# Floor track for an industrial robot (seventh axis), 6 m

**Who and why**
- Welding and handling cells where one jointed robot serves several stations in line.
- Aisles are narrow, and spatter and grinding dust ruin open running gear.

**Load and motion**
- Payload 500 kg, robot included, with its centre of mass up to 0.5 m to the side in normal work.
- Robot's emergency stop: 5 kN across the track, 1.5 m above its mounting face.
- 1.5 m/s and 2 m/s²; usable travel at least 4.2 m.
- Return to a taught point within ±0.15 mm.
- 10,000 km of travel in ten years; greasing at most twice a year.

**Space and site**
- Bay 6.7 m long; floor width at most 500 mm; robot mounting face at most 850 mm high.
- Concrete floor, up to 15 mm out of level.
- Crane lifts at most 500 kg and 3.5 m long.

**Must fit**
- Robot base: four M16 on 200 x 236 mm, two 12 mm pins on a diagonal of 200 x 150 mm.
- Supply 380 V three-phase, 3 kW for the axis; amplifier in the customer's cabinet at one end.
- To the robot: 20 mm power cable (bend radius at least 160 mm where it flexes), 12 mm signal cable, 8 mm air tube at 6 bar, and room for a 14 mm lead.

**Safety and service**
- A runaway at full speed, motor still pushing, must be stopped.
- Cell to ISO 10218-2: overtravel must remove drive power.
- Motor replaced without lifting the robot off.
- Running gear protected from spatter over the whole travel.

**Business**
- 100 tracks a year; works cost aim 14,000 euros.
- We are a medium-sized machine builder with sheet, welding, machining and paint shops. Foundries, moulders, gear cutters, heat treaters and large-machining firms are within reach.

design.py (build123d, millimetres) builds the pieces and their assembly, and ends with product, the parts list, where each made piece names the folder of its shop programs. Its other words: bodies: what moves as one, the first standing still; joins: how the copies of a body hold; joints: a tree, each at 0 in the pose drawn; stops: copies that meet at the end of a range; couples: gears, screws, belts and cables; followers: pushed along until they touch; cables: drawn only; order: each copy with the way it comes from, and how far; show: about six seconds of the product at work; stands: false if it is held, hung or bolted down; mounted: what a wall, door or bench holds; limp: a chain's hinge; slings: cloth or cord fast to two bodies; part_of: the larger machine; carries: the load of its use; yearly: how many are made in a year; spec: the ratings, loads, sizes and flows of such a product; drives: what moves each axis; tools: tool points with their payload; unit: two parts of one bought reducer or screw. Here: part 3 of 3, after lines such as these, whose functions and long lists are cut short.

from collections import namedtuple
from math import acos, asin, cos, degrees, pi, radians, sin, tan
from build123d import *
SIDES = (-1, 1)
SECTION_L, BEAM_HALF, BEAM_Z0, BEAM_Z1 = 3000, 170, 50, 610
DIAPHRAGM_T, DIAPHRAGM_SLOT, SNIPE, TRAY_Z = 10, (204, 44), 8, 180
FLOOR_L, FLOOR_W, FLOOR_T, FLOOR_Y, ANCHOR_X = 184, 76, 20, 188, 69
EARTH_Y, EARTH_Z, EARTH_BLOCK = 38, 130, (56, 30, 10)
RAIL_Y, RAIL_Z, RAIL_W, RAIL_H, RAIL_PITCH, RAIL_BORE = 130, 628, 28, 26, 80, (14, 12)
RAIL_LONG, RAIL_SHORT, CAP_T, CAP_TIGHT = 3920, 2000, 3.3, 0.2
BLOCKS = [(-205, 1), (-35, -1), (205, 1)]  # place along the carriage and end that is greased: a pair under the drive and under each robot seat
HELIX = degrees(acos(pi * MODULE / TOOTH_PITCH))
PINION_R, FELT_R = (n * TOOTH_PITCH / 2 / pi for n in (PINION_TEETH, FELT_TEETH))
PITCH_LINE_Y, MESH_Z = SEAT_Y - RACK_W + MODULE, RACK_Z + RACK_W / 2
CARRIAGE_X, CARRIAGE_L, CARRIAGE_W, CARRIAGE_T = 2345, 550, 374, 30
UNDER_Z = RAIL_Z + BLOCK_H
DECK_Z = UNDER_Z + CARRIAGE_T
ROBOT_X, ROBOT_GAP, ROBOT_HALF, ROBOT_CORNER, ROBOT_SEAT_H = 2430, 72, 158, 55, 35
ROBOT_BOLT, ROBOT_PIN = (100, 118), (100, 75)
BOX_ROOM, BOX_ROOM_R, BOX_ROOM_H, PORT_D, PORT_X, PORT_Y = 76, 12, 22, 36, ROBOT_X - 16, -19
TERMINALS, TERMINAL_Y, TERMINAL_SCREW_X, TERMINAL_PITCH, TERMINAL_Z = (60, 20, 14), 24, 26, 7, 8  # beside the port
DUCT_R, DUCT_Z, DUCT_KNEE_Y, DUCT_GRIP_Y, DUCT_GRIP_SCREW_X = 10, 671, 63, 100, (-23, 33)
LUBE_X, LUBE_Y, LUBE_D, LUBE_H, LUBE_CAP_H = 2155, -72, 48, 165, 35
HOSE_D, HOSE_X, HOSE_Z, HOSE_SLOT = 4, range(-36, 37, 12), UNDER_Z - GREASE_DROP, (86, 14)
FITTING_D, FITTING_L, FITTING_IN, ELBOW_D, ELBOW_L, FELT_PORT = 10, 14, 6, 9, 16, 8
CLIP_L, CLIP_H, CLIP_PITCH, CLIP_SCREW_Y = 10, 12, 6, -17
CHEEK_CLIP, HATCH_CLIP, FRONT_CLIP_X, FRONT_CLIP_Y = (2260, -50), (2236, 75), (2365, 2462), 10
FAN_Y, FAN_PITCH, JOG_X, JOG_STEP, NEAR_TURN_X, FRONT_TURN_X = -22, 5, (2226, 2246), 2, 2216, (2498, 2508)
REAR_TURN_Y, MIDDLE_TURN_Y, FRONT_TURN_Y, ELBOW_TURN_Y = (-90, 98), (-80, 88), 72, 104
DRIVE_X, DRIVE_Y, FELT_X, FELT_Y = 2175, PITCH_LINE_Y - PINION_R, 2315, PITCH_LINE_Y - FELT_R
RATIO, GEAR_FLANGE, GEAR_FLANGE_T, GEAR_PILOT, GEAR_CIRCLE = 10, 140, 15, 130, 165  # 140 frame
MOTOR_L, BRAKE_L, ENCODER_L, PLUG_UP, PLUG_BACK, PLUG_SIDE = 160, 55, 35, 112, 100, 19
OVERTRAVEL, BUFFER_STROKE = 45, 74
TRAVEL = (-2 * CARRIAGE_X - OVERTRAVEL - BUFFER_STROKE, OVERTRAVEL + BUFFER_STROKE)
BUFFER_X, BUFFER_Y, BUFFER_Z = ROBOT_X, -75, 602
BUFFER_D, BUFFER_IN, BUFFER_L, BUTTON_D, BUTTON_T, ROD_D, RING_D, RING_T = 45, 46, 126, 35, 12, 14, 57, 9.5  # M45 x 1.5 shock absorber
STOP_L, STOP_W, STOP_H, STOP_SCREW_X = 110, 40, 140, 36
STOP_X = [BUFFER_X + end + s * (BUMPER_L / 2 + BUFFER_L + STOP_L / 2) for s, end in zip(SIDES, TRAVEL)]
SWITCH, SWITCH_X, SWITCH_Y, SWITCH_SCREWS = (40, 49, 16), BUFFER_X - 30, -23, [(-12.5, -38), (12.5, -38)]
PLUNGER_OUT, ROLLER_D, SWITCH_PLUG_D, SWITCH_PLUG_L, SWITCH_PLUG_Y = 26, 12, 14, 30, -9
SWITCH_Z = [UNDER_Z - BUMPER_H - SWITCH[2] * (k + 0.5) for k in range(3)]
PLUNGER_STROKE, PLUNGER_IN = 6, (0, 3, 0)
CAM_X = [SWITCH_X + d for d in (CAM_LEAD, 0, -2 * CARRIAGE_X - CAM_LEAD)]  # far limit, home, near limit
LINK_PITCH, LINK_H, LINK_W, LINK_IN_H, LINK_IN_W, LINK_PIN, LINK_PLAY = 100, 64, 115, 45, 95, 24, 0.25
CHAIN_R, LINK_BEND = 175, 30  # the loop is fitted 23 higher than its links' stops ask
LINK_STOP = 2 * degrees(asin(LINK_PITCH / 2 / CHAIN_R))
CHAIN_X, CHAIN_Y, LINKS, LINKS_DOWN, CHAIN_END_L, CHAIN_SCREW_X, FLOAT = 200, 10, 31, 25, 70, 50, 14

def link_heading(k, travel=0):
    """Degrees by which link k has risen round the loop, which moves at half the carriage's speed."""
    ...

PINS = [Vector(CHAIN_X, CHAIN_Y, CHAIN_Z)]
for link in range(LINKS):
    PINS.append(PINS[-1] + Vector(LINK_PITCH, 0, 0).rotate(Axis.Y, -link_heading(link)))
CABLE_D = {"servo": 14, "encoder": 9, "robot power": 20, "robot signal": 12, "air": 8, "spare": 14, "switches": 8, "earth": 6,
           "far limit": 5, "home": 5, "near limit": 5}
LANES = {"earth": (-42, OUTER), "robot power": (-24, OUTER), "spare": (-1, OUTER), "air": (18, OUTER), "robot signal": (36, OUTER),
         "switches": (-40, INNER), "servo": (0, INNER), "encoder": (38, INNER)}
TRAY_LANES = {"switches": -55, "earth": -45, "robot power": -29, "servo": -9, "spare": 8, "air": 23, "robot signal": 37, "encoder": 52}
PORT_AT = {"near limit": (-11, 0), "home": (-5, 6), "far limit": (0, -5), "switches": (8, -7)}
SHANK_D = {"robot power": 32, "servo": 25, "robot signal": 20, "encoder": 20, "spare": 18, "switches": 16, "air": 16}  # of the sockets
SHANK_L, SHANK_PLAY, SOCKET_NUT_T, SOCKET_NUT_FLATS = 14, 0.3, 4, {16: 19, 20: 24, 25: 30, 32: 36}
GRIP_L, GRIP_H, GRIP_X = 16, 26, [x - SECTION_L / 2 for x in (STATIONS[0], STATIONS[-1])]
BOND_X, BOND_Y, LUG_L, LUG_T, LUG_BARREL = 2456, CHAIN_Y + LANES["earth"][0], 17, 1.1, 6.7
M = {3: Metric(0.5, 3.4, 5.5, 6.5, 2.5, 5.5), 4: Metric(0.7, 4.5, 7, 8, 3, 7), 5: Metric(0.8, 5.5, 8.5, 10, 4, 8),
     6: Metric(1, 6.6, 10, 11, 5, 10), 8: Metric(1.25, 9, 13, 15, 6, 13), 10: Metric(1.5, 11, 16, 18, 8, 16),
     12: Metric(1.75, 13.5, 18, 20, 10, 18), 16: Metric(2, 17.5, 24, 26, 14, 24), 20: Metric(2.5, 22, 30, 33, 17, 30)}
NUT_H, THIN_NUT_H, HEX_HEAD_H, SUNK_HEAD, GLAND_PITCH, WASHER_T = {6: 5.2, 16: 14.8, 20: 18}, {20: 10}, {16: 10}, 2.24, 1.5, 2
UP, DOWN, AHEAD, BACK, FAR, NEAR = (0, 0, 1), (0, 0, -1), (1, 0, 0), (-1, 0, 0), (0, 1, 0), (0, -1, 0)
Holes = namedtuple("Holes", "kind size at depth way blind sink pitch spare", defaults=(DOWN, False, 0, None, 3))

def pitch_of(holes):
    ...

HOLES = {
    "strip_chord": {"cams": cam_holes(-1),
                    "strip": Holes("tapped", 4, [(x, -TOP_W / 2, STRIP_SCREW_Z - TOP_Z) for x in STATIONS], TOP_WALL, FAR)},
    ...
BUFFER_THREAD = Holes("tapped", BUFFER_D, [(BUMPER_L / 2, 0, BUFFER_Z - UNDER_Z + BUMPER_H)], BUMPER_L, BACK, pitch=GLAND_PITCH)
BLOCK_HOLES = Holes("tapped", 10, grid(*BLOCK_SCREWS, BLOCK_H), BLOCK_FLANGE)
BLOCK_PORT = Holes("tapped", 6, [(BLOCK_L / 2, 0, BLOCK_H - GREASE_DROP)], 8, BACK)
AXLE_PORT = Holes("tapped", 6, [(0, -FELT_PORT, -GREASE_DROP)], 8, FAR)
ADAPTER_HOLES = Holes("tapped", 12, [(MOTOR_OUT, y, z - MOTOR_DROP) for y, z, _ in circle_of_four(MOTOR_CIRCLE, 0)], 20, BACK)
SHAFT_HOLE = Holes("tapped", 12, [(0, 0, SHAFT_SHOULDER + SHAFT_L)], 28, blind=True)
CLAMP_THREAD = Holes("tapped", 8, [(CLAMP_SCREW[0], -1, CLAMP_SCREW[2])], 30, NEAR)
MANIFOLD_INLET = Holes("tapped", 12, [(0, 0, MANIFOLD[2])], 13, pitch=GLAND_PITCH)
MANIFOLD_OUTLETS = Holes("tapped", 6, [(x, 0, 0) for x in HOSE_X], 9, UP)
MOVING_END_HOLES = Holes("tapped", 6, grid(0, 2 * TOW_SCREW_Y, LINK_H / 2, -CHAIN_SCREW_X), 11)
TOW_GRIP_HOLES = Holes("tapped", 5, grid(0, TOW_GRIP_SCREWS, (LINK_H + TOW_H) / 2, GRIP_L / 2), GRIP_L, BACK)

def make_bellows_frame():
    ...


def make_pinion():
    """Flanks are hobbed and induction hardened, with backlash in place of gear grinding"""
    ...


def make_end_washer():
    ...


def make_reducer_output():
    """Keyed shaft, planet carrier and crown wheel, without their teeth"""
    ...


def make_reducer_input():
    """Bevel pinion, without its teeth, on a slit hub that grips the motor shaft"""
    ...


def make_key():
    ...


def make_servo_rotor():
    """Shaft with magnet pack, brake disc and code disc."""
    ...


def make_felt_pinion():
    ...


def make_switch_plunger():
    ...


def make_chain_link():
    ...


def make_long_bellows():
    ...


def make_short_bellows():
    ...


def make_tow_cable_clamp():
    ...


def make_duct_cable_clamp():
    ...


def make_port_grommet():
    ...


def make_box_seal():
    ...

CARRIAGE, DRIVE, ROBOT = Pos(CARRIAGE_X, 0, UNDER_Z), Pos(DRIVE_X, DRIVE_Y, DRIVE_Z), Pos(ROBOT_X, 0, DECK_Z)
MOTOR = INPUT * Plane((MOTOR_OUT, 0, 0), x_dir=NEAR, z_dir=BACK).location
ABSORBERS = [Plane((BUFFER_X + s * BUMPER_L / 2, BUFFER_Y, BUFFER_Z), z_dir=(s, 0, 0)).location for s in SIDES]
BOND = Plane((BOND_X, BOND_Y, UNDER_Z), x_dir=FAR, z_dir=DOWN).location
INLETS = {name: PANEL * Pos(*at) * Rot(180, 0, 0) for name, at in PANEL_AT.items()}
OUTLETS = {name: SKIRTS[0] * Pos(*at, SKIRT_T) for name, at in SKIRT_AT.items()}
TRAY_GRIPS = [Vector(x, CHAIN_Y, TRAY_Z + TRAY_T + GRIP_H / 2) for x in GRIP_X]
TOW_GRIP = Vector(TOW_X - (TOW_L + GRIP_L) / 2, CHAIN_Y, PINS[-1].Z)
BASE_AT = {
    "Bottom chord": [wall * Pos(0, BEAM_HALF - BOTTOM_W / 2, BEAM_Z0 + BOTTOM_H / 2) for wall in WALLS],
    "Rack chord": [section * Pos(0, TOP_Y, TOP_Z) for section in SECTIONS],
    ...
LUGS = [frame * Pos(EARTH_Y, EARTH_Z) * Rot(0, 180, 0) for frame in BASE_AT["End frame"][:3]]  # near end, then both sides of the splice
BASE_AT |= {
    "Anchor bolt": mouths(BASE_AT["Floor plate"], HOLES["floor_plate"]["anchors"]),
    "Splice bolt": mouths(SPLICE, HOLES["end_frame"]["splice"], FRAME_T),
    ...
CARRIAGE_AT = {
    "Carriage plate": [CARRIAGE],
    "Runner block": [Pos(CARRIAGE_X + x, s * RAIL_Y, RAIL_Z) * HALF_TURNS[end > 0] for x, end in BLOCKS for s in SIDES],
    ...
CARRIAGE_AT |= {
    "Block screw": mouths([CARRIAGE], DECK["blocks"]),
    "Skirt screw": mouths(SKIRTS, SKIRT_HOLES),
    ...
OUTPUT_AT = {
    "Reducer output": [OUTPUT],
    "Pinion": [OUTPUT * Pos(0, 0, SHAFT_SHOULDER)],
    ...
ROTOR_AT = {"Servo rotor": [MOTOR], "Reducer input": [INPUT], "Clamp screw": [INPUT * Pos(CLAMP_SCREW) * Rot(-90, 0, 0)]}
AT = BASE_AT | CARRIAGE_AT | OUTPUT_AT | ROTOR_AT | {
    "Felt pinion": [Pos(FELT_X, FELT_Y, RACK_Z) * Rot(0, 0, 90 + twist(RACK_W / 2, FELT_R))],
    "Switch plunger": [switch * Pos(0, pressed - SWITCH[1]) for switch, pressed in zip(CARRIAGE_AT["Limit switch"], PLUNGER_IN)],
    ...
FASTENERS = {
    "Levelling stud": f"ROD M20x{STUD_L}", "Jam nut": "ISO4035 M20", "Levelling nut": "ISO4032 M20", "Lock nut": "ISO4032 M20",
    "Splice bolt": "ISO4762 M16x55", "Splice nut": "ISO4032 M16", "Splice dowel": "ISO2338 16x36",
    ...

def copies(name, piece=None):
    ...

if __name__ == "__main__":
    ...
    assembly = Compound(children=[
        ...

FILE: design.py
        *copies("Tow cable clamp", make_tow_cable_clamp()),  # Tow cable clamp
        *copies("Tow clamp screw"),  # Tow clamp screw
        *copies("Duct cable clamp", make_duct_cable_clamp()),  # Duct cable clamp
        *copies("Duct clamp screw"),  # Duct clamp screw
        *copies("Port grommet", make_port_grommet()),  # Port grommet
        *copies("Box seal", make_box_seal()),  # Box seal
        *copies("Reducer output", make_reducer_output()),  # Reducer output
        *copies("Pinion", make_pinion()),  # Pinion
        *copies("Key", make_key()),  # Key
        *copies("End washer", make_end_washer()),  # End washer
        *copies("Pinion screw"),  # Pinion screw
        *copies("Servo rotor", make_servo_rotor()),  # Servo rotor
        *copies("Reducer input", make_reducer_input()),  # Reducer input
        *copies("Clamp screw"),  # Clamp screw
        *copies("Felt pinion", make_felt_pinion()),  # Felt pinion
        *copies("Switch plunger", make_switch_plunger()),  # Switch plunger
        *copies("Chain link", make_chain_link()),  # Chain link
        *copies("Bellows frame", make_bellows_frame()),  # Bellows frame
        *copies("Long bellows", make_long_bellows()),  # Long bellows
        *copies("Short bellows", make_short_bellows()),  # Short bellows
    ])


# ---------------------------------------------------------------- product
def every(*names):
    return [f"{name}-{k + 1}" for name in names for k in range(len(AT[name]))]


def share(name, k, parts=2):
    """The k-th of equal shares of a piece's copies: those of one section, wall or end."""
    count = len(AT[name]) // parts
    return every(name)[k * count:(k + 1) * count]


def made(finish, *names, material="mild steel S235", **words):
    return {name: {"folder": name.lower().replace(" ", "_"), "material": material, "finish": finish, **words} for name in names}


def bought(what, material, finish, grams=None, threads=None):
    words = {"bought": what, "material": material, "finish": finish, "grams": grams, "threads": threads}
    return {word: value for word, value in words.items() if value}


def female(holes):
    return [{"male": False, "d": holes.size, "pitch": pitch_of(holes), "from": p, "to": Vector(p) + Vector(holes.way) * holes.depth} for p in holes.at]


def nut_thread(d, height):
    return female(Holes("tapped", d, [(0, 0, 0)], height, UP, pitch=GLAND_PITCH))


def male(d, pitch, z, start=0):
    return [{"male": True, "d": d, "pitch": pitch, "from": [0, 0, start], "to": [0, 0, z]}]


def shank(name):
    return male(SHANK_D[name], GLAND_PITCH, -SHANK_L)


BEAM_PAINT, END_PAINT, DECK_PAINT, FOOT_PAINT = "#615e69 paint", "#7a8183 paint", "#878d8d paint", "#58585a paint"
STEEL, ALLOY, BLACK = "steel C45", "aluminium 6061-T6", "blackened steel"
GUIDE = "profile rail linear guide, size 30: HGR30 rails with HGW30HC ball blocks"
REDUCER = "right-angle planetary reducer, 140 frame, 10:1, 240 N m rated, 430 N m accelerating, 720 N m in an emergency, 3500 rpm, 5 arcmin"
SERVO = ("AC servo motor 380 V 3 kW, 14.3 N m at 2000 rpm, 43 N m peak, 3000 rpm at most, 180 flange, "
         "with 24 V brake, absolute encoder and thermal protector")
CHAIN = f"cable drag chain {LINK_IN_H} x {LINK_IN_W}, pitch {LINK_PITCH}, R{CHAIN_R}, without camber, with shelves and dividers"
FELT = "felt lubricating pinion on its axle, module 3, 18 teeth"
LIMIT = "roller plunger limit switch 24 V 2 A, normally closed, IP67, with M12 plug"
LUBRICATOR = "automatic single-point lubricator 125 ml, 3 MPa"
ABSORBER = f"hydraulic safety shock absorber M45 x 1.5, stroke {BUFFER_STROKE}, 2040 J"
BELLOWS = "pleated way-cover bellows of flame-resistant coated fabric with stiffeners and lamellas, 380 x 98, 220 to 5200 long"

# A bought unit of several materials is listed by its main one
PIECES = {
    **made(BEAM_PAINT, "Bottom chord", "Rack chord", "Strip chord", "Cam chord", "Web", "Diaphragm", "End frame", "Long rail seat",
           "Short rail seat", "Rack seat", "Cover guide", "Stop ledge", "Foot plate", "Gusset", "Chain guard", "Service web", "Service cover"),
    **made(FOOT_PAINT, "Floor plate", threads=female(HOLES["floor_plate"]["stud"])),
    **made(FOOT_PAINT, "Skirt", "Socket skirt", "Cover flange", "Bellows frame"),
    **made(END_PAINT, "End plate", "Connector plate", "Blanking plate"),
    **made(DECK_PAINT, "Carriage plate"),
    **made("#e39a55 paint", "Side strip"),
    **made("#f2f014 paint", "Robot seat"),
    **made("zinc steel", "Chain tray", material="galvanised steel DX51D"),
    **made(BLACK, "Stop block", "Switch cam", "Cam shim", "Drive plate", "Cheek", "Tow block"),
    **made(BLACK, "End washer", "Eccentric", material=STEEL),
    **made(BLACK, "Buffer block", threads=female(BUFFER_THREAD)),
    **made("#a4a9ab paint", "Junction box", "Pinion cover", material=ALLOY),
    **made("steel", "Pinion", material="alloy steel 42CrMo4"),
    **{name: {"bought": what} for name, what in FASTENERS.items()},
    "Anchor bolt": bought("hexagon concrete screw anchor 16 x 130", STEEL, "zinc steel", None, male(16, -M[16].pitch, -FLOOR_T)) | {"hosted": True},
    "Long rail": bought(GUIDE, STEEL, "steel", 17500),
    "Short rail": bought(GUIDE, STEEL, "steel", 8900),
    "Runner block": bought(GUIDE, "bearing steel 100Cr6", "steel", 1440, female(BLOCK_HOLES) + female(BLOCK_PORT)),
    "Rail cap": bought("hole cap C8", "acetal (POM)", "green plastic"),
    "Rack": bought("helical rack, module 3, 29 x 29 x 1000, hardened and ground, quality 6", STEEL, "steel", 5700),
    "Short rack": bought("helical rack, module 3, 29 x 29 x 500, hardened and ground, quality 6", STEEL, "steel", 2850),
    "Reducer housing": bought(REDUCER, ALLOY, "aluminium", 14500, female(ADAPTER_HOLES)),
    "Reducer output": bought(REDUCER, STEEL, "steel", 5500, female(SHAFT_HOLE)),
    "Reducer input": bought(REDUCER, STEEL, "steel", 2200, female(CLAMP_THREAD)),
    "Output bearing": bought(REDUCER, STEEL, "steel", 550),  # taper roller, 30210
    "Key": bought("parallel key DIN 6885 A 12 x 8 x 63", STEEL, "steel"),
    "Servo housing": bought(SERVO, ALLOY, "black paint", 5000),
    "Servo stator": bought(SERVO, "copper", "copper", 7500),
    "Servo rotor": bought(SERVO, STEEL, "steel", 5000),
    "Rotor bearing": bought(SERVO, STEEL, "steel", 370),  # 6208
    "Servo brake": bought(SERVO, STEEL, "black paint", 3500),
    "Servo encoder": bought(SERVO, ALLOY, "red plastic", 400),
    "Felt axle": bought(FELT, STEEL, "steel", 150, male(10, M[10].pitch, 15) + female(AXLE_PORT)),
    "Felt pinion": bought(FELT, "felt", "#d8cfb4 felt"),
    "Grease distributor": bought("progressive grease distributor, seven M6 outlets", STEEL, BLACK, 450, female(MANIFOLD_INLET) + female(MANIFOLD_OUTLETS)),

    "Hose fitting": bought("straight push-in grease fitting, M6 taper, for 4 mm tube, 8 MPa", "brass C360", "zinc steel", None, male(6, 1, -FITTING_IN)),
    "Hose elbow": bought("swivel elbow push-in grease fitting, M6 taper, for 4 mm tube, 8 MPa", "brass C360", "zinc steel", None, male(6, 1, -FITTING_IN)),
    "Hose clip": bought("tube clamp for three 4 mm lines", ALLOY, "aluminium"),
    "Grease cartridge": bought(LUBRICATOR, "PA6", "#5c5620 plastic", 260, male(12, GLAND_PITCH, -9)),
    "Lubricator head": bought(LUBRICATOR, "PA6", "white plastic", 70),
    "Shock absorber": bought(ABSORBER, STEEL, BLACK, 1200, male(BUFFER_D, GLAND_PITCH, -BUFFER_IN, BUFFER_L - BUTTON_T)),
    "Absorber rod": bought(ABSORBER, STEEL, "chrome", 190),
    "Absorber nut": bought("slotted lock nut M45 x 1.5", STEEL, BLACK, None, nut_thread(BUFFER_D, RING_T)),
    "Limit switch": bought(LIMIT, "zinc", "#2f5fa8 paint", 120),
    "Switch plunger": bought(LIMIT, STEEL, "steel", 20),
    "Chain link": bought(CHAIN, "PA6-GF30", "black plastic"),
    "Chain fixed end": bought(CHAIN, "PA6-GF30", "black plastic"),
    "Chain moving end": bought(CHAIN, STEEL, "zinc steel", None, female(MOVING_END_HOLES)),
    "Long bellows": bought(BELLOWS, "fabric", "#474747 fabric"),
    "Short bellows": bought(BELLOWS, "fabric", "#474747 fabric"),
    "Power socket": bought("keyed 8-pole M23 power socket 630 V 30 A, M25 shank", "zinc", "zinc steel", 60, shank("servo")),
    "Signal socket": bought("keyed 17-pole signal socket 60 V 4 A, one key, M20 shank", "zinc", "zinc steel", 40, shank("encoder")),
    "Switch socket": bought("keyed 8-pole M12 socket 30 V 2 A, M16 shank", "zinc", "zinc steel", 20, shank("switches")),
    "Robot inlet": bought("keyed 23-pole panel socket with pins, 500 V 13 A, M32 shank", "zinc", "zinc steel", 90, shank("robot power")),
    "Robot socket": bought("keyed 23-pole panel socket with touch-proof sleeves, 500 V 13 A, M32 shank", "zinc", "zinc steel", 90, shank("robot power")),
    "Feedback socket": bought("keyed 26-pole shielded signal socket 60 V 2 A, three keys, M20 shank", "zinc", "zinc steel", 40, shank("robot signal")),
    "Air coupling": bought("push-in bulkhead union for 8 mm tube, 1 MPa, M16 shank", "brass C360", "zinc steel", None, shank("air")),
    "Spare plug": bought("blind membrane grommet for an 18 hole", "rubber NBR", "black rubber"),
    "Terminal strip": bought("six-way spring terminal strip 250 V 6 A", "PA6 V0", "grey plastic", 25),
    "Earth terminal": bought("earth terminal block 16 mm2", "brass C360", "#b9bd4e plastic", 70),
    "Earth lug": bought("crimp ring terminal DIN 46234, M6, 10 mm2", "copper", "zinc steel"),
    "Robot socket nut": bought("gland lock nut M32 x 1.5", "brass C360", "zinc steel", None, nut_thread(32, SOCKET_NUT_T)),
    "Power socket nut": bought("gland lock nut M25 x 1.5", "brass C360", "zinc steel", None, nut_thread(25, SOCKET_NUT_T)),
    "Signal socket nut": bought("gland lock nut M20 x 1.5", "brass C360", "zinc steel", None, nut_thread(20, SOCKET_NUT_T)),
    "Small socket nut": bought("gland lock nut M16 x 1.5", "brass C360", "zinc steel", None, nut_thread(16, SOCKET_NUT_T)),
    "Duct cable clamp": bought("split strain relief cable clamp, four rubber inserts, foot mounted", "PA6-GF30", "black plastic"),
    "Tray cable clamp": bought("split strain relief cable clamp, eight rubber inserts, foot mounted", "PA6-GF30", "black plastic"),
    "Tow cable clamp": bought("split strain relief cable clamp, eight rubber inserts, flange mounted", "PA6-GF30", "black plastic", None, female(TOW_GRIP_HOLES)),
    "Port grommet": bought(f"ribbed membrane cable grommet for a {PORT_D} hole", "rubber NBR", "black rubber"),
    "Box seal": bought("O-ring 94 x 1.5, NBR", "rubber NBR", "black rubber"),
}

# MAG fillet welds. Each welded section is stress relieved at 600 C; its seats, datum edges and end faces are then cut in one setting.
TOP_CHORDS, WALL_WEBS = ["Strip chord-1", "Rack chord-1", "Cam chord-1", "Rack chord-2"], every("Web", "Service web")
WELDS = [(ledge, cross) for ledge, pair in zip(every("Stop ledge"), (every("Diaphragm")[:2], every("Diaphragm")[-2:])) for cross in pair]
WELDS += [(guard, seat) for k, guard in enumerate(every("Chain guard")) for seat in share("Rack seat", k)]
for wall, (top, web) in enumerate(zip(TOP_CHORDS, WALL_WEBS)):
    bottom, guide, *seats = (f"{name}-{wall + 1}" for name in ("Bottom chord", "Cover guide", "Long rail seat", "Short rail seat"))
    feet = share("Foot plate", wall, 4)
    WELDS += [(web, bottom), (web, top)] + [(seat, other) for seat in seats for other in (top, guide)]
    WELDS += [(cross, other) for cross in share("Diaphragm", wall // 2) + share("End frame", wall // 2) for other in (bottom, web, top)]
    WELDS += [(piece, top) for piece in share("Rack seat" if wall % 2 else "Stop ledge", wall // 2)]
    WELDS += [(ledge, web) for ledge in share("Stop ledge", wall // 2) if wall % 2 == 0]
    WELDS += [(foot, bottom) for foot in feet]
    WELDS += [(gusset, other) for k, gusset in enumerate(share("Gusset", wall, 4)) for other in (feet[k // 2], bottom)]
PRESSED = [(cap, f"{'Short' if k < RAIL_SHORT // RAIL_PITCH else 'Long'} rail-{line + 1}") for line in (0, 1) for k, cap in enumerate(share("Rail cap", line))]
# Dowels are m6 in H7 holes, drawn at their nominal size
PRESSED += [(pin, f"Rack seat-{k // 2 + 1}") for k, pin in enumerate(every("Rack dowel"))]
PRESSED += [(pin, host) for name, host in (("Splice dowel", "End frame-2"), ("Seat dowel", "Carriage plate-1"), ("Cheek dowel", "Drive plate-1")) for pin in every(name)]
PRESSED += [(pin, "Buffer block-1") for pin in every("Buffer dowel")]
PRESSED += zip(every("Stop dowel", "Robot pin", "Spare plug", "Port grommet"), every("Stop ledge", "Robot seat", "Connector plate", "Socket skirt", "Carriage plate"))
SKIRT_SOCKETS = [every(name)[-1] for name in ("Robot socket", "Feedback socket", "Air coupling", "Spare plug")]
SKIRT_NUTS = [every(name)[-1] for name in ("Robot socket nut", "Signal socket nut", "Small socket nut")]
PANEL_SOCKETS = [f"{name}-1" for name in ("Power socket", "Signal socket", "Switch socket", "Robot inlet", "Feedback socket", "Air coupling", "Spare plug")]
PANEL_NUTS = [nut for nut in every("Robot socket nut", "Power socket nut", "Signal socket nut", "Small socket nut") if nut not in SKIRT_NUTS]
COVERS = {"Long bellows-1": ["Bellows frame-1", "Bellows frame-3"], "Short bellows-1": ["Bellows frame-4", "Bellows frame-2"]}


def put(what, way=UP, travel=150):
    return {"put": every(what) if isinstance(what, str) else what, "from": way, "travel": travel}


def slip(what, *path):
    return {"put": what, "path": path}


def both(name, ways, travel=60):
    """The first and the second half of a piece's copies, each from its own side."""
    return [put(share(name, k), way, travel) for k, way in enumerate(ways)]


def weldment(k):
    walls = list(zip((2 * k, 2 * k + 1), (NEAR, FAR)))
    return {"group": f"section {k + 1}", "steps": [
        {"put": share("Bottom chord", k)}, put(share("Diaphragm", k)),
        *[put([WALL_WEBS[wall]], way) for wall, way in walls],
        put(TOP_CHORDS[2 * k:2 * k + 2]), slip(share("Stop ledge", k), (0, 100, 0), (0, 0, 200)),
        *[put([frame], way) for frame, way in zip(share("End frame", k), (BACK, AHEAD))],
        *[put([seat]) for seat in share("Rack seat", k)], put(share("Chain guard", k), (BACK, AHEAD)[k], SECTION_L + 50),
        put(share("Long rail seat", k)), put(share("Short rail seat", k)), put(share("Cover guide", k)),
        *[put(share(name, wall, 4), way) for name in ("Foot plate", "Gusset") for wall, way in walls]]}


def cam_steps(k):
    return [put(share(name, k, len(CAM_X)), FAR, 30) for name in ("Cam shim", "Switch cam", "Cam screw")]


def end_wall(k, panel, inward, *sockets):
    return {"group": f"end {k + 1}", "steps": [{"put": share("End plate", k)}, put(panel, inward), put(share("Panel screw", k), inward), *sockets]}


ORDER = [
    {"put": every("Floor plate")}, put("Levelling stud"), put("Jam nut"), put("Levelling nut"),
    weldment(0), put(["@section 1"]), weldment(1), put(["@section 2"], UP, 700),
    put("Splice dowel", AHEAD, 50), put("Splice bolt", AHEAD, 70), put("Splice nut", BACK, 40),
    *[slip(share("Lock nut", wall, 4), (0, 0, 80), (0, 80 * SIDES[wall % 2], 0)) for wall in range(4)],
    put("Anchor bolt"),  # the floor is drilled through the plates once the beam is in line
    put(["Earth lug-2"], BACK, 30), put(["Earth lug-3"], AHEAD, 30), *both("Strap screw", (BACK, AHEAD), 30),
    *[put([f"Chain tray-{k}"], way, SECTION_L + 50) for k, way in ((2, BACK), (1, BACK), (3, AHEAD), (4, AHEAD))],
    put("Tray screw"), slip(every("Chain fixed end"), (0, 0, 100), (SECTION_L, 0, 0)), put("Chain screw"),
    slip(every("Tray cable clamp"), (0, 0, 100), (-SECTION_L, 0, 0)), put("Tray clamp screw"), *cam_steps(0), *cam_steps(1),
    # Each rack is clamped to its datum edge, pitched to the last with a gauge rack and screwed down; its dowel holes are reamed through it
    *[put([length]) for length in every("Rack", "Short rack")], put("Rack screw"), put("Rack dowel"),
    put("Long rail"), put("Short rail"), put("Rail screw"), put("Rail cap"),
    {"group": "drive", "steps": [
        {"put": every("Drive plate")}, put("Cheek dowel"), put("Cheek"), put("Cheek screw", DOWN),
        put(every("Reducer housing", "Output bearing", "Reducer output", "Reducer input"), DOWN), put("Reducer screw", DOWN, 50),
        put(every("Servo housing", "Servo stator", "Rotor bearing", "Servo rotor", "Servo brake", "Servo encoder"), AHEAD),
        put("Servo screw", AHEAD, 300), put("Clamp screw", FAR)]},
    {"group": "buffer", "steps": [
        {"put": every("Buffer block")}, put("Buffer dowel"),
        *both("Absorber nut", (BACK, AHEAD)), *[put(share("Shock absorber", k) + share("Absorber rod", k), way) for k, way in enumerate((BACK, AHEAD))],
        *[put(list(pair), DOWN) for pair in zip(every("Limit switch"), every("Switch plunger"))], put("Switch screw", DOWN)]},
    {"group": "carriage", "steps": [
        {"put": every("Carriage plate")}, put("Seat dowel"), put("Port grommet", DOWN), put(["Earth lug-4"], DOWN), put("Bonding screw", DOWN),
        put(every("Felt axle", "Felt pinion"), DOWN), put(every("Hose fitting")[-1:], NEAR, 30), put("Hose clip", DOWN), put("Clip screw", DOWN),
        put("Grease distributor"), put("Distributor screw"), put(every("Hose fitting")[:-1], DOWN),
        put("Duct cable clamp", DOWN), put("Duct clamp screw", DOWN),
        put(["@buffer"], DOWN), put("Buffer block screw"),
        put("Tow block", DOWN), put("Chain moving end", DOWN), put("Tow screw"), put("Tow cable clamp", DOWN), put("Tow clamp screw", AHEAD),
        put("Eccentric", DOWN), put(["@drive"], DOWN, 300), put("Cradle washer"), put("Cradle screw"),
        *[slip(every("Runner block")[k::2], (0, 0, -10), (0, 120 * side, 0)) for k, side in enumerate(SIDES)], put("Block screw"),
        *[put(share("Hose elbow", k, len(BLOCKS)), (end, 0, 0), 20) for k, (_, end) in enumerate(BLOCKS)]]},
    put(["@carriage"], BACK, 2 * SECTION_L), *cam_steps(2),  # run on from the near end, and the last cam set behind it
    put("Stop dowel", UP, 250), put("Stop block", UP, 250), put("Stop screw", UP, 250),
    put("Pinion", UP, 200) | {"lead": -2 * pi * PINION_R / tan(radians(HELIX)), "at": DRIVE.position},  # wound down into the rack
    put("Key"), put("End washer"), put("Pinion screw"),
    *[{"put": [link], "in_place": "opened"} for link in every("Chain link")],
    {"group": "sockets", "steps": [{"put": every("Socket skirt")}, put(SKIRT_SOCKETS, FAR), put(SKIRT_NUTS, NEAR)]},
    put(["@sockets"], FAR), put("Skirt", NEAR), *both("Skirt screw", (FAR, NEAR)), put("Cover flange"), *both("Flange screw", (BACK, AHEAD)),
    end_wall(0, "Connector plate", AHEAD, put(PANEL_SOCKETS, BACK), put(PANEL_NUTS, AHEAD)),
    put(["@end 1"], BACK),
    end_wall(1, "Blanking plate", BACK), put(["@end 2"], AHEAD), *both("End plate screw", (BACK, AHEAD)),
    put("Earth terminal", BACK), put("Earth screw", BACK), put(["Earth lug-1"], AHEAD, 30), put("Earth nut", AHEAD, 30),
    *[step for cover, frames in COVERS.items() for step in (
        {"group": cover[:-2], "steps": [{"put": [cover]}, put(frames[:1], BACK), put(frames[1:], AHEAD)]}, put(["@" + cover[:-2]], UP, 200))],
    *both("Bellows end screw", (BACK, AHEAD)), *both("Bellows screw", (AHEAD, BACK), 20),
    put("Pinion cover"), put("Cover screw"), put(every("Grease cartridge", "Lubricator head")),
    put("Terminal strip"), put("Terminal screw"), put("Box seal"), put("Junction box"), put("Box screw"),
    put("Robot seat"), put("Seat screw"), put("Robot pin"),
    put("Side strip", NEAR), put("Strip screw", NEAR), put("Service cover", FAR), put("Service screw", FAR),
]


def lane(name, heading=180):
    """A cable's place in a link, from the line of its pins."""
    return Vector(0, *LANES[name]).rotate(Axis.Y, -heading)


def through_chain(name):
    """A cable's way in its lane: through both clamps in the tray and every link, into the clamp under the carriage."""
    half = Vector(GRIP_L / 2, 0, 0)
    tray = [["base", grip + Vector(0, TRAY_LANES[name], 0) + half * s, AHEAD] for grip in TRAY_GRIPS for s in SIDES]
    links = [[f"link {k + 1}", (a + b) / 2 + lane(name, link_heading(k)), (b - a).normalized()] for k, (a, b) in enumerate(zip(PINS, PINS[1:]))]
    return [*tray, ["base", PINS[0] + lane(name, 0) - Vector(CHAIN_END_L, 0, 0), AHEAD], *links, ["carriage", TOW_GRIP + lane(name) + half, BACK]]


def towed(name):
    """Where a cable leaves the clamp under the carriage."""
    return TOW_GRIP + lane(name) - Vector(GRIP_L / 2, 0, 0)


def on_carriage(d, *corners):
    """Straight runs from corner to corner, with bends of three diameters' radius."""
    corners = [Vector(corner) for corner in corners]
    ways = [(b - a).normalized() for a, b in zip(corners, corners[1:])]
    stations = [(corners[0], ways[0])]
    for corner, before, after in zip(corners[1:], ways, ways[1:]):
        reach = 3 * d * tan(radians(before.get_angle(after)) / 2)
        stations += [(corner - before * reach, before), (corner + after * reach, after)]
    return [["carriage", point, way] for point, way in (*stations, (corners[-1], ways[-1]))]


def tail(socket_at):
    return (socket_at * Pos(0, 0, -SHANK_L)).position


def barrel(lug):
    return (lug * Pos(0, LUG_L, LUG_BARREL / 2)).position


def from_socket(name):
    return [["base", tail(INLETS[name]), AHEAD], *through_chain(name)]


def to_motor(name, side):
    start, plug = towed(name), (MOTOR * Pos(-side * PLUG_SIDE, PLUG_UP, -PLUG_BACK)).position
    x = plug.X - 3 * CABLE_D[name] - 5
    return on_carriage(CABLE_D[name], start, (x, start.Y, start.Z), (x, plug.Y, plug.Z), plug)


def to_robot(name):
    """Up into the duct, through its clamp and over the far rail to a socket in the skirt."""
    start, end = towed(name), tail(OUTLETS[name])
    return on_carriage(CABLE_D[name], start, (end.X, start.Y, start.Z), (end.X, DUCT_KNEE_Y, DUCT_Z), end)


def to_bond():
    start, end = towed("earth"), barrel(BOND)
    x = (start.X + end.X) / 2
    return on_carriage(CABLE_D["earth"], start, (x, start.Y, start.Z), (x, end.Y, end.Z), end)


def to_terminals(name, *corners):
    """On from the last corner, up through the grommet and over to the strip; the fanned cores are drawn as their cable"""
    x, y, z = PORT_X + PORT_AT[name][0], PORT_Y + PORT_AT[name][1], DECK_Z + TERMINAL_Z
    entry = (ROBOT_X + (1.5 * list(PORT_AT).index(name) - 2.5) * TERMINAL_PITCH, TERMINAL_Y - TERMINALS[1] / 2, z)
    return on_carriage(CABLE_D[name], *corners, (x, y, Vector(corners[-1]).Z), (x, y, z), entry)


def switch_lead(k, name):
    """The three leads loop up one inside the other."""
    plug = Vector(SWITCH_X - SWITCH[0] / 2 - SWITCH_PLUG_L, SWITCH_Y + SWITCH_PLUG_Y, SWITCH_Z[k])
    x, z = plug.X - 18 - 7 * k, UNDER_Z - 35 + 7 * k
    return to_terminals(name, plug, (x, plug.Y, plug.Z), (x, plug.Y, z))


def hoses():
    """Nylon grease lines lie side by side under the deck, clear of the pinion's hatch, from the distributor to the six blocks and the felt pinion."""
    near_rear, far_rear, near_middle, far_middle, near_front, far_front = ((at * Pos(ELBOW_L, 0, ELBOW_D / 2)).position for at in AT["Hose elbow"])
    felt = (AT["Hose fitting"][-1] * Pos(0, 0, FITTING_L)).position
    fan = [FAN_Y - FAN_PITCH * k for k in range(len(HOSE_X) - 1)]
    past_cheek = [[(JOG_X[0] - JOG_STEP * k, fan[2 + k]), (JOG_X[1] - JOG_STEP * k, y), (FELT_X + 2 * HOSE_D * k, y)]
                  for k, y in enumerate(CHEEK_CLIP[1] + CLIP_PITCH * n for n in (1, 0, -1))]
    rear_x, middle_x = HATCH_CLIP[0], HATCH_CLIP[0] + CLIP_PITCH

    def to_front(k, end, side):
        way, x, y = past_cheek[k + 1], FRONT_TURN_X[k], FRONT_CLIP_Y - CLIP_PITCH * k
        return end, [*way, (way[-1][0], y), (x, y), (x, side * FRONT_TURN_Y), (end.X, side * FRONT_TURN_Y)]

    routes = [(far_rear, [(rear_x, fan[0]), (rear_x, REAR_TURN_Y[1]), (far_rear.X, REAR_TURN_Y[1])]),
              (far_middle, [(middle_x, fan[1]), (middle_x, MIDDLE_TURN_Y[1]), (far_middle.X, ELBOW_TURN_Y)]),
              (felt, past_cheek[0]), to_front(0, far_front, 1), to_front(1, near_front, -1),
              (near_middle, [(NEAR_TURN_X, fan[5]), (near_middle.X, MIDDLE_TURN_Y[0])]),
              (near_rear, [(NEAR_TURN_X, LUBE_Y), (NEAR_TURN_X, REAR_TURN_Y[0]), (near_rear.X, -ELBOW_TURN_Y)])]
    lines = []
    for k, (end, corners) in enumerate(routes):
        x = LUBE_X + HOSE_X[k]
        flat = [(x, LUBE_Y), *[(x, y) for y in fan[k:k + 1]], *corners]
        lines.append(on_carriage(HOSE_D, (x, LUBE_Y, DECK_Z - FITTING_L), *[(*at, HOSE_Z) for at in flat], end))
    return [{"d": HOSE_D, "finish": "white plastic", "through": line} for line in lines]


def cable(name, colour, way):
    return {"d": CABLE_D[name], "finish": f"{colour} rubber", "through": way}


def chain_bend(k, travel=0):
    return link_heading(k, travel) - (link_heading(k - 1, travel) if k else 0)


def run(start, end):
    """One move of the carriage at 2 m/s2 and 1.5 m/s at most, link by link, with the chain rolling in its tray."""
    way = 1 if end > start else -1
    marks = [x for x in range(0, TRAVEL[0], -2 * LINK_PITCH)[::-way] if min(start, end) < x < max(start, end)]
    steps = []
    for a, b in zip([start, *marks], [*marks, end]):
        speed = sum(min(1500, (4000 * min(abs(x - start), abs(x - end))) ** 0.5) for x in (a, b)) / 2
        bends = {f"chain {k + 1}": chain_bend(k, b) - chain_bend(k) for k in range(LINKS) if chain_bend(k, a) != chain_bend(k, b)}
        steps.append({"move": {"travel": b, **bends}, "seconds": round(abs(b - a) / speed, 2), "steady": True})
    return steps


product = {
    "name": "Robot seventh-axis floor track, 6 m",
    "yearly": 100,
    "pieces": PIECES,
    "bodies": {"base": every(*BASE_AT), "carriage": every(*CARRIAGE_AT) + share("Bellows frame", 1) + ["Earth lug-4", *SKIRT_SOCKETS[1:], *SKIRT_NUTS],
               "pinion": every(*OUTPUT_AT), "rotor": every(*ROTOR_AT), "felt": every("Felt pinion"),
               **{f"plunger {k + 1}": [copy] for k, copy in enumerate(every("Switch plunger"))},
               **{f"rod {k + 1}": [copy] for k, copy in enumerate(every("Absorber rod"))},
               **{f"link {k + 1}": [copy] for k, copy in enumerate(every("Chain link"))}},
    "joins": [*[[*pair, "weld"] for pair in WELDS], *[[*pair, "press"] for pair in PRESSED], ["Reducer input-1", "Servo rotor-1", "clamp"],
              *[[cover, frame, "glue"] for cover, frames in COVERS.items() for frame in frames]],
    # The controller uses 0 to -4690 of the travel; overtravel and the absorbers' stroke lie beyond.
    "joints": [
        {"name": "travel", "type": "slide", "on": "base", "moves": "carriage", "at": [CARRIAGE_X, RAIL_Y, RAIL_Z + RAIL_H / 2], "axis": AHEAD, "range": TRAVEL},
        {"name": "pinion", "type": "hinge", "on": "carriage", "moves": "pinion", "at": DRIVE.position, "axis": UP},
        {"name": "rotor", "type": "hinge", "on": "carriage", "moves": "rotor", "at": MOTOR.position, "axis": AHEAD},
        {"name": "felt", "type": "hinge", "on": "carriage", "moves": "felt", "at": [FELT_X, FELT_Y, MESH_Z], "axis": UP},
        *[{"name": f"switch {k + 1}", "type": "slide", "on": "carriage", "moves": f"plunger {k + 1}", "at": place.position, "axis": FAR,
           "range": [-PLUNGER_IN[k], PLUNGER_STROKE - PLUNGER_IN[k]]} for k, place in enumerate(AT["Switch plunger"])],
        *[{"name": f"absorber {k + 1}", "type": "slide", "on": "carriage", "moves": f"rod {k + 1}", "at": place.position, "axis": (-SIDES[k], 0, 0),
           "range": [0, BUFFER_STROKE]} for k, place in enumerate(ABSORBERS)],
        *[{"name": f"chain {k + 1}", "type": "hinge", "on": f"link {k}" if k else "base", "moves": f"link {k + 1}", "at": PINS[k], "axis": NEAR,
           "range": [-chain_bend(k), LINK_STOP - chain_bend(k)], "limp": True} for k in range(LINKS)]],
    "stops": [{"joint": "travel", "at": end, "between": [f"Shock absorber-{k + 1}", f"Stop block-{k + 1}"]} for k, end in enumerate(TRAVEL)],
    "couples": [
        {"follows": "pinion", "drive": "travel", "ratio": degrees(1 / PINION_R), "between": ["Pinion-1", "Rack-5"]},
        {"follows": "rotor", "drive": "pinion", "ratio": RATIO, "between": ["Reducer input-1", "Reducer output-1"], "unit": True},
        {"follows": "felt", "drive": "travel", "ratio": degrees(1 / FELT_R), "between": ["Felt pinion-1", "Rack-5"]}],
    "followers": [{"joint": f"switch {k}", "between": [f"Switch plunger-{k}", f"Switch cam-{k}"], "toward": -1} for k in (1, 2, 3)]
    + [{"joint": f"absorber {k}", "between": [f"Absorber rod-{k}", f"Stop block-{k}"], "toward": -1} for k in (1, 2)],
    "slings": [[cover, "base", "carriage"] for cover in COVERS],  # bellows, which close evenly along the track
    # 14.3 N m (43 peak) x 10 x 0.97 on a pitch radius of 47.75 mm, at 30 mm a turn: 2900 N up to 1 m/s, 1900 N at the top speed of 1.5 m/s.
    # The peak is 417 N m at the reducer's shaft. The end washer's clamp carries the rated 139 N m, so the key takes only the peaks.
    "drives": [{"joint": "travel", "by": ["Servo stator-1", "Servo rotor-1"], "rated": 2900, "peak": 8700, "speed": 1500, "brake": True}],
    "tools": [{"on": "Carriage plate-1", "at": [ROBOT_X, 0, DECK_Z + ROBOT_SEAT_H], "payload_kg": 500}],
    "carries": [{"on": every("Robot seat"), "newtons": 4900}],
    # Supply rails, all from the control cabinet, which holds their breaker and fuses, at the sockets behind the near end plate's window:
    #   380 V three-phase, 8 A rated and 24 A peak: servo amplifier to the motor, 4 x 2.5 mm2 in the servo cable
    #   24 V DC, 1 A: the amplifier's brake output to the spring brake, a shielded pair in the servo cable
    #   5 V DC, 0.2 A: the amplifier's encoder input to the absolute encoder, encoder cable
    #   24 V DC, 0.1 A: safety relay to the two overtravel switches, and home input to the home switch, switch cable;
    #     an open overtravel contact or the cell's stop button drops safe torque-off and the brake
    #     these six cores are all that the junction box holds; each switch unplugs at its own end
    #   robot power, 23 x 1.5 mm2, shielded: six motors at 380 V, 10 A each, their earth, and two 24 V brake pairs
    #   robot signal, 12 shielded pairs: the six axes' feedback and the tool's signals; tool air, 8 mm tube, 0.6 MPa
    #     these three run uncut from the base to the carriage's far skirt, beside a spare way for a 50 mm2 welding lead
    #   earth: 10 mm2 from the terminal to the carriage and across the splice; the power cables' earth cores bond the motor,
    #     and through the sockets' shells the connector plate and the skirt
    # No two sockets of a panel share both size and keys.
    "cables": [
        cable("servo", "orange", from_socket("servo") + to_motor("servo", -1)),
        cable("encoder", "blue", from_socket("encoder") + to_motor("encoder", 1)),
        *[cable(name, colour, from_socket(name) + to_robot(name)) for name, colour in (("robot power", "black"), ("robot signal", "black"), ("air", "blue"))],
        cable("switches", "grey", from_socket("switches") + to_terminals("switches", towed("switches"))),
        cable("earth", "green-yellow", [["base", barrel(LUGS[0]), UP], ["base", (55 - SECTION_L, -EARTH_Y, TRAY_Z + 14), AHEAD], *through_chain("earth"), *to_bond()]),
        cable("earth", "green-yellow", [["base", barrel(LUGS[1]), UP], ["base", (0, 0, TRAY_Z - 8), (0.5, -0.9, 0)], ["base", barrel(LUGS[2]), DOWN]]),
        *[cable(name, "grey", switch_lead(k, name)) for k, name in enumerate(("far limit", "home", "near limit"))],
        *hoses()],
    "order": ORDER,
    "show": run(0, -4600) + run(-4600, 0),
    "stands": False,
    "mounted": every("Floor plate", "Anchor bolt"),
    "part_of": "robot cell with a concrete floor",
    "spec": {"grams": 1005000, "volts": 380, "watts": 3000, "flows": [
        {"of": "air", "bar": 6, "in": INLETS["air"].position, "out": OUTLETS["air"].position, "bore": 5}], "loads": [
        # A runaway at full speed: 1.0 kJ of motion and 0.65 kJ from the drive's peak thrust over the absorber's stroke
        {"on": "Stop block-2", "newtons": 31000, "way": AHEAD, "at": [STOP_X[1] - STOP_L / 2, BUFFER_Y, BUFFER_Z]},
        # The robot's emergency stop: 5 kN across, 1.5 m above the seats, which is 7.5 kN m and pulls with 16 kN at each bolt of one side
        {"on": "Robot seat-2", "newtons": 5000, "way": FAR, "at": [ROBOT_X + ROBOT_BOLT[0], 0, DECK_Z + ROBOT_SEAT_H + 1500]},
        {"on": "Robot seat-1", "newtons": 16000, "way": UP, "at": [ROBOT_X - ROBOT_BOLT[0], -ROBOT_BOLT[1], DECK_Z + ROBOT_SEAT_H]}]},
}
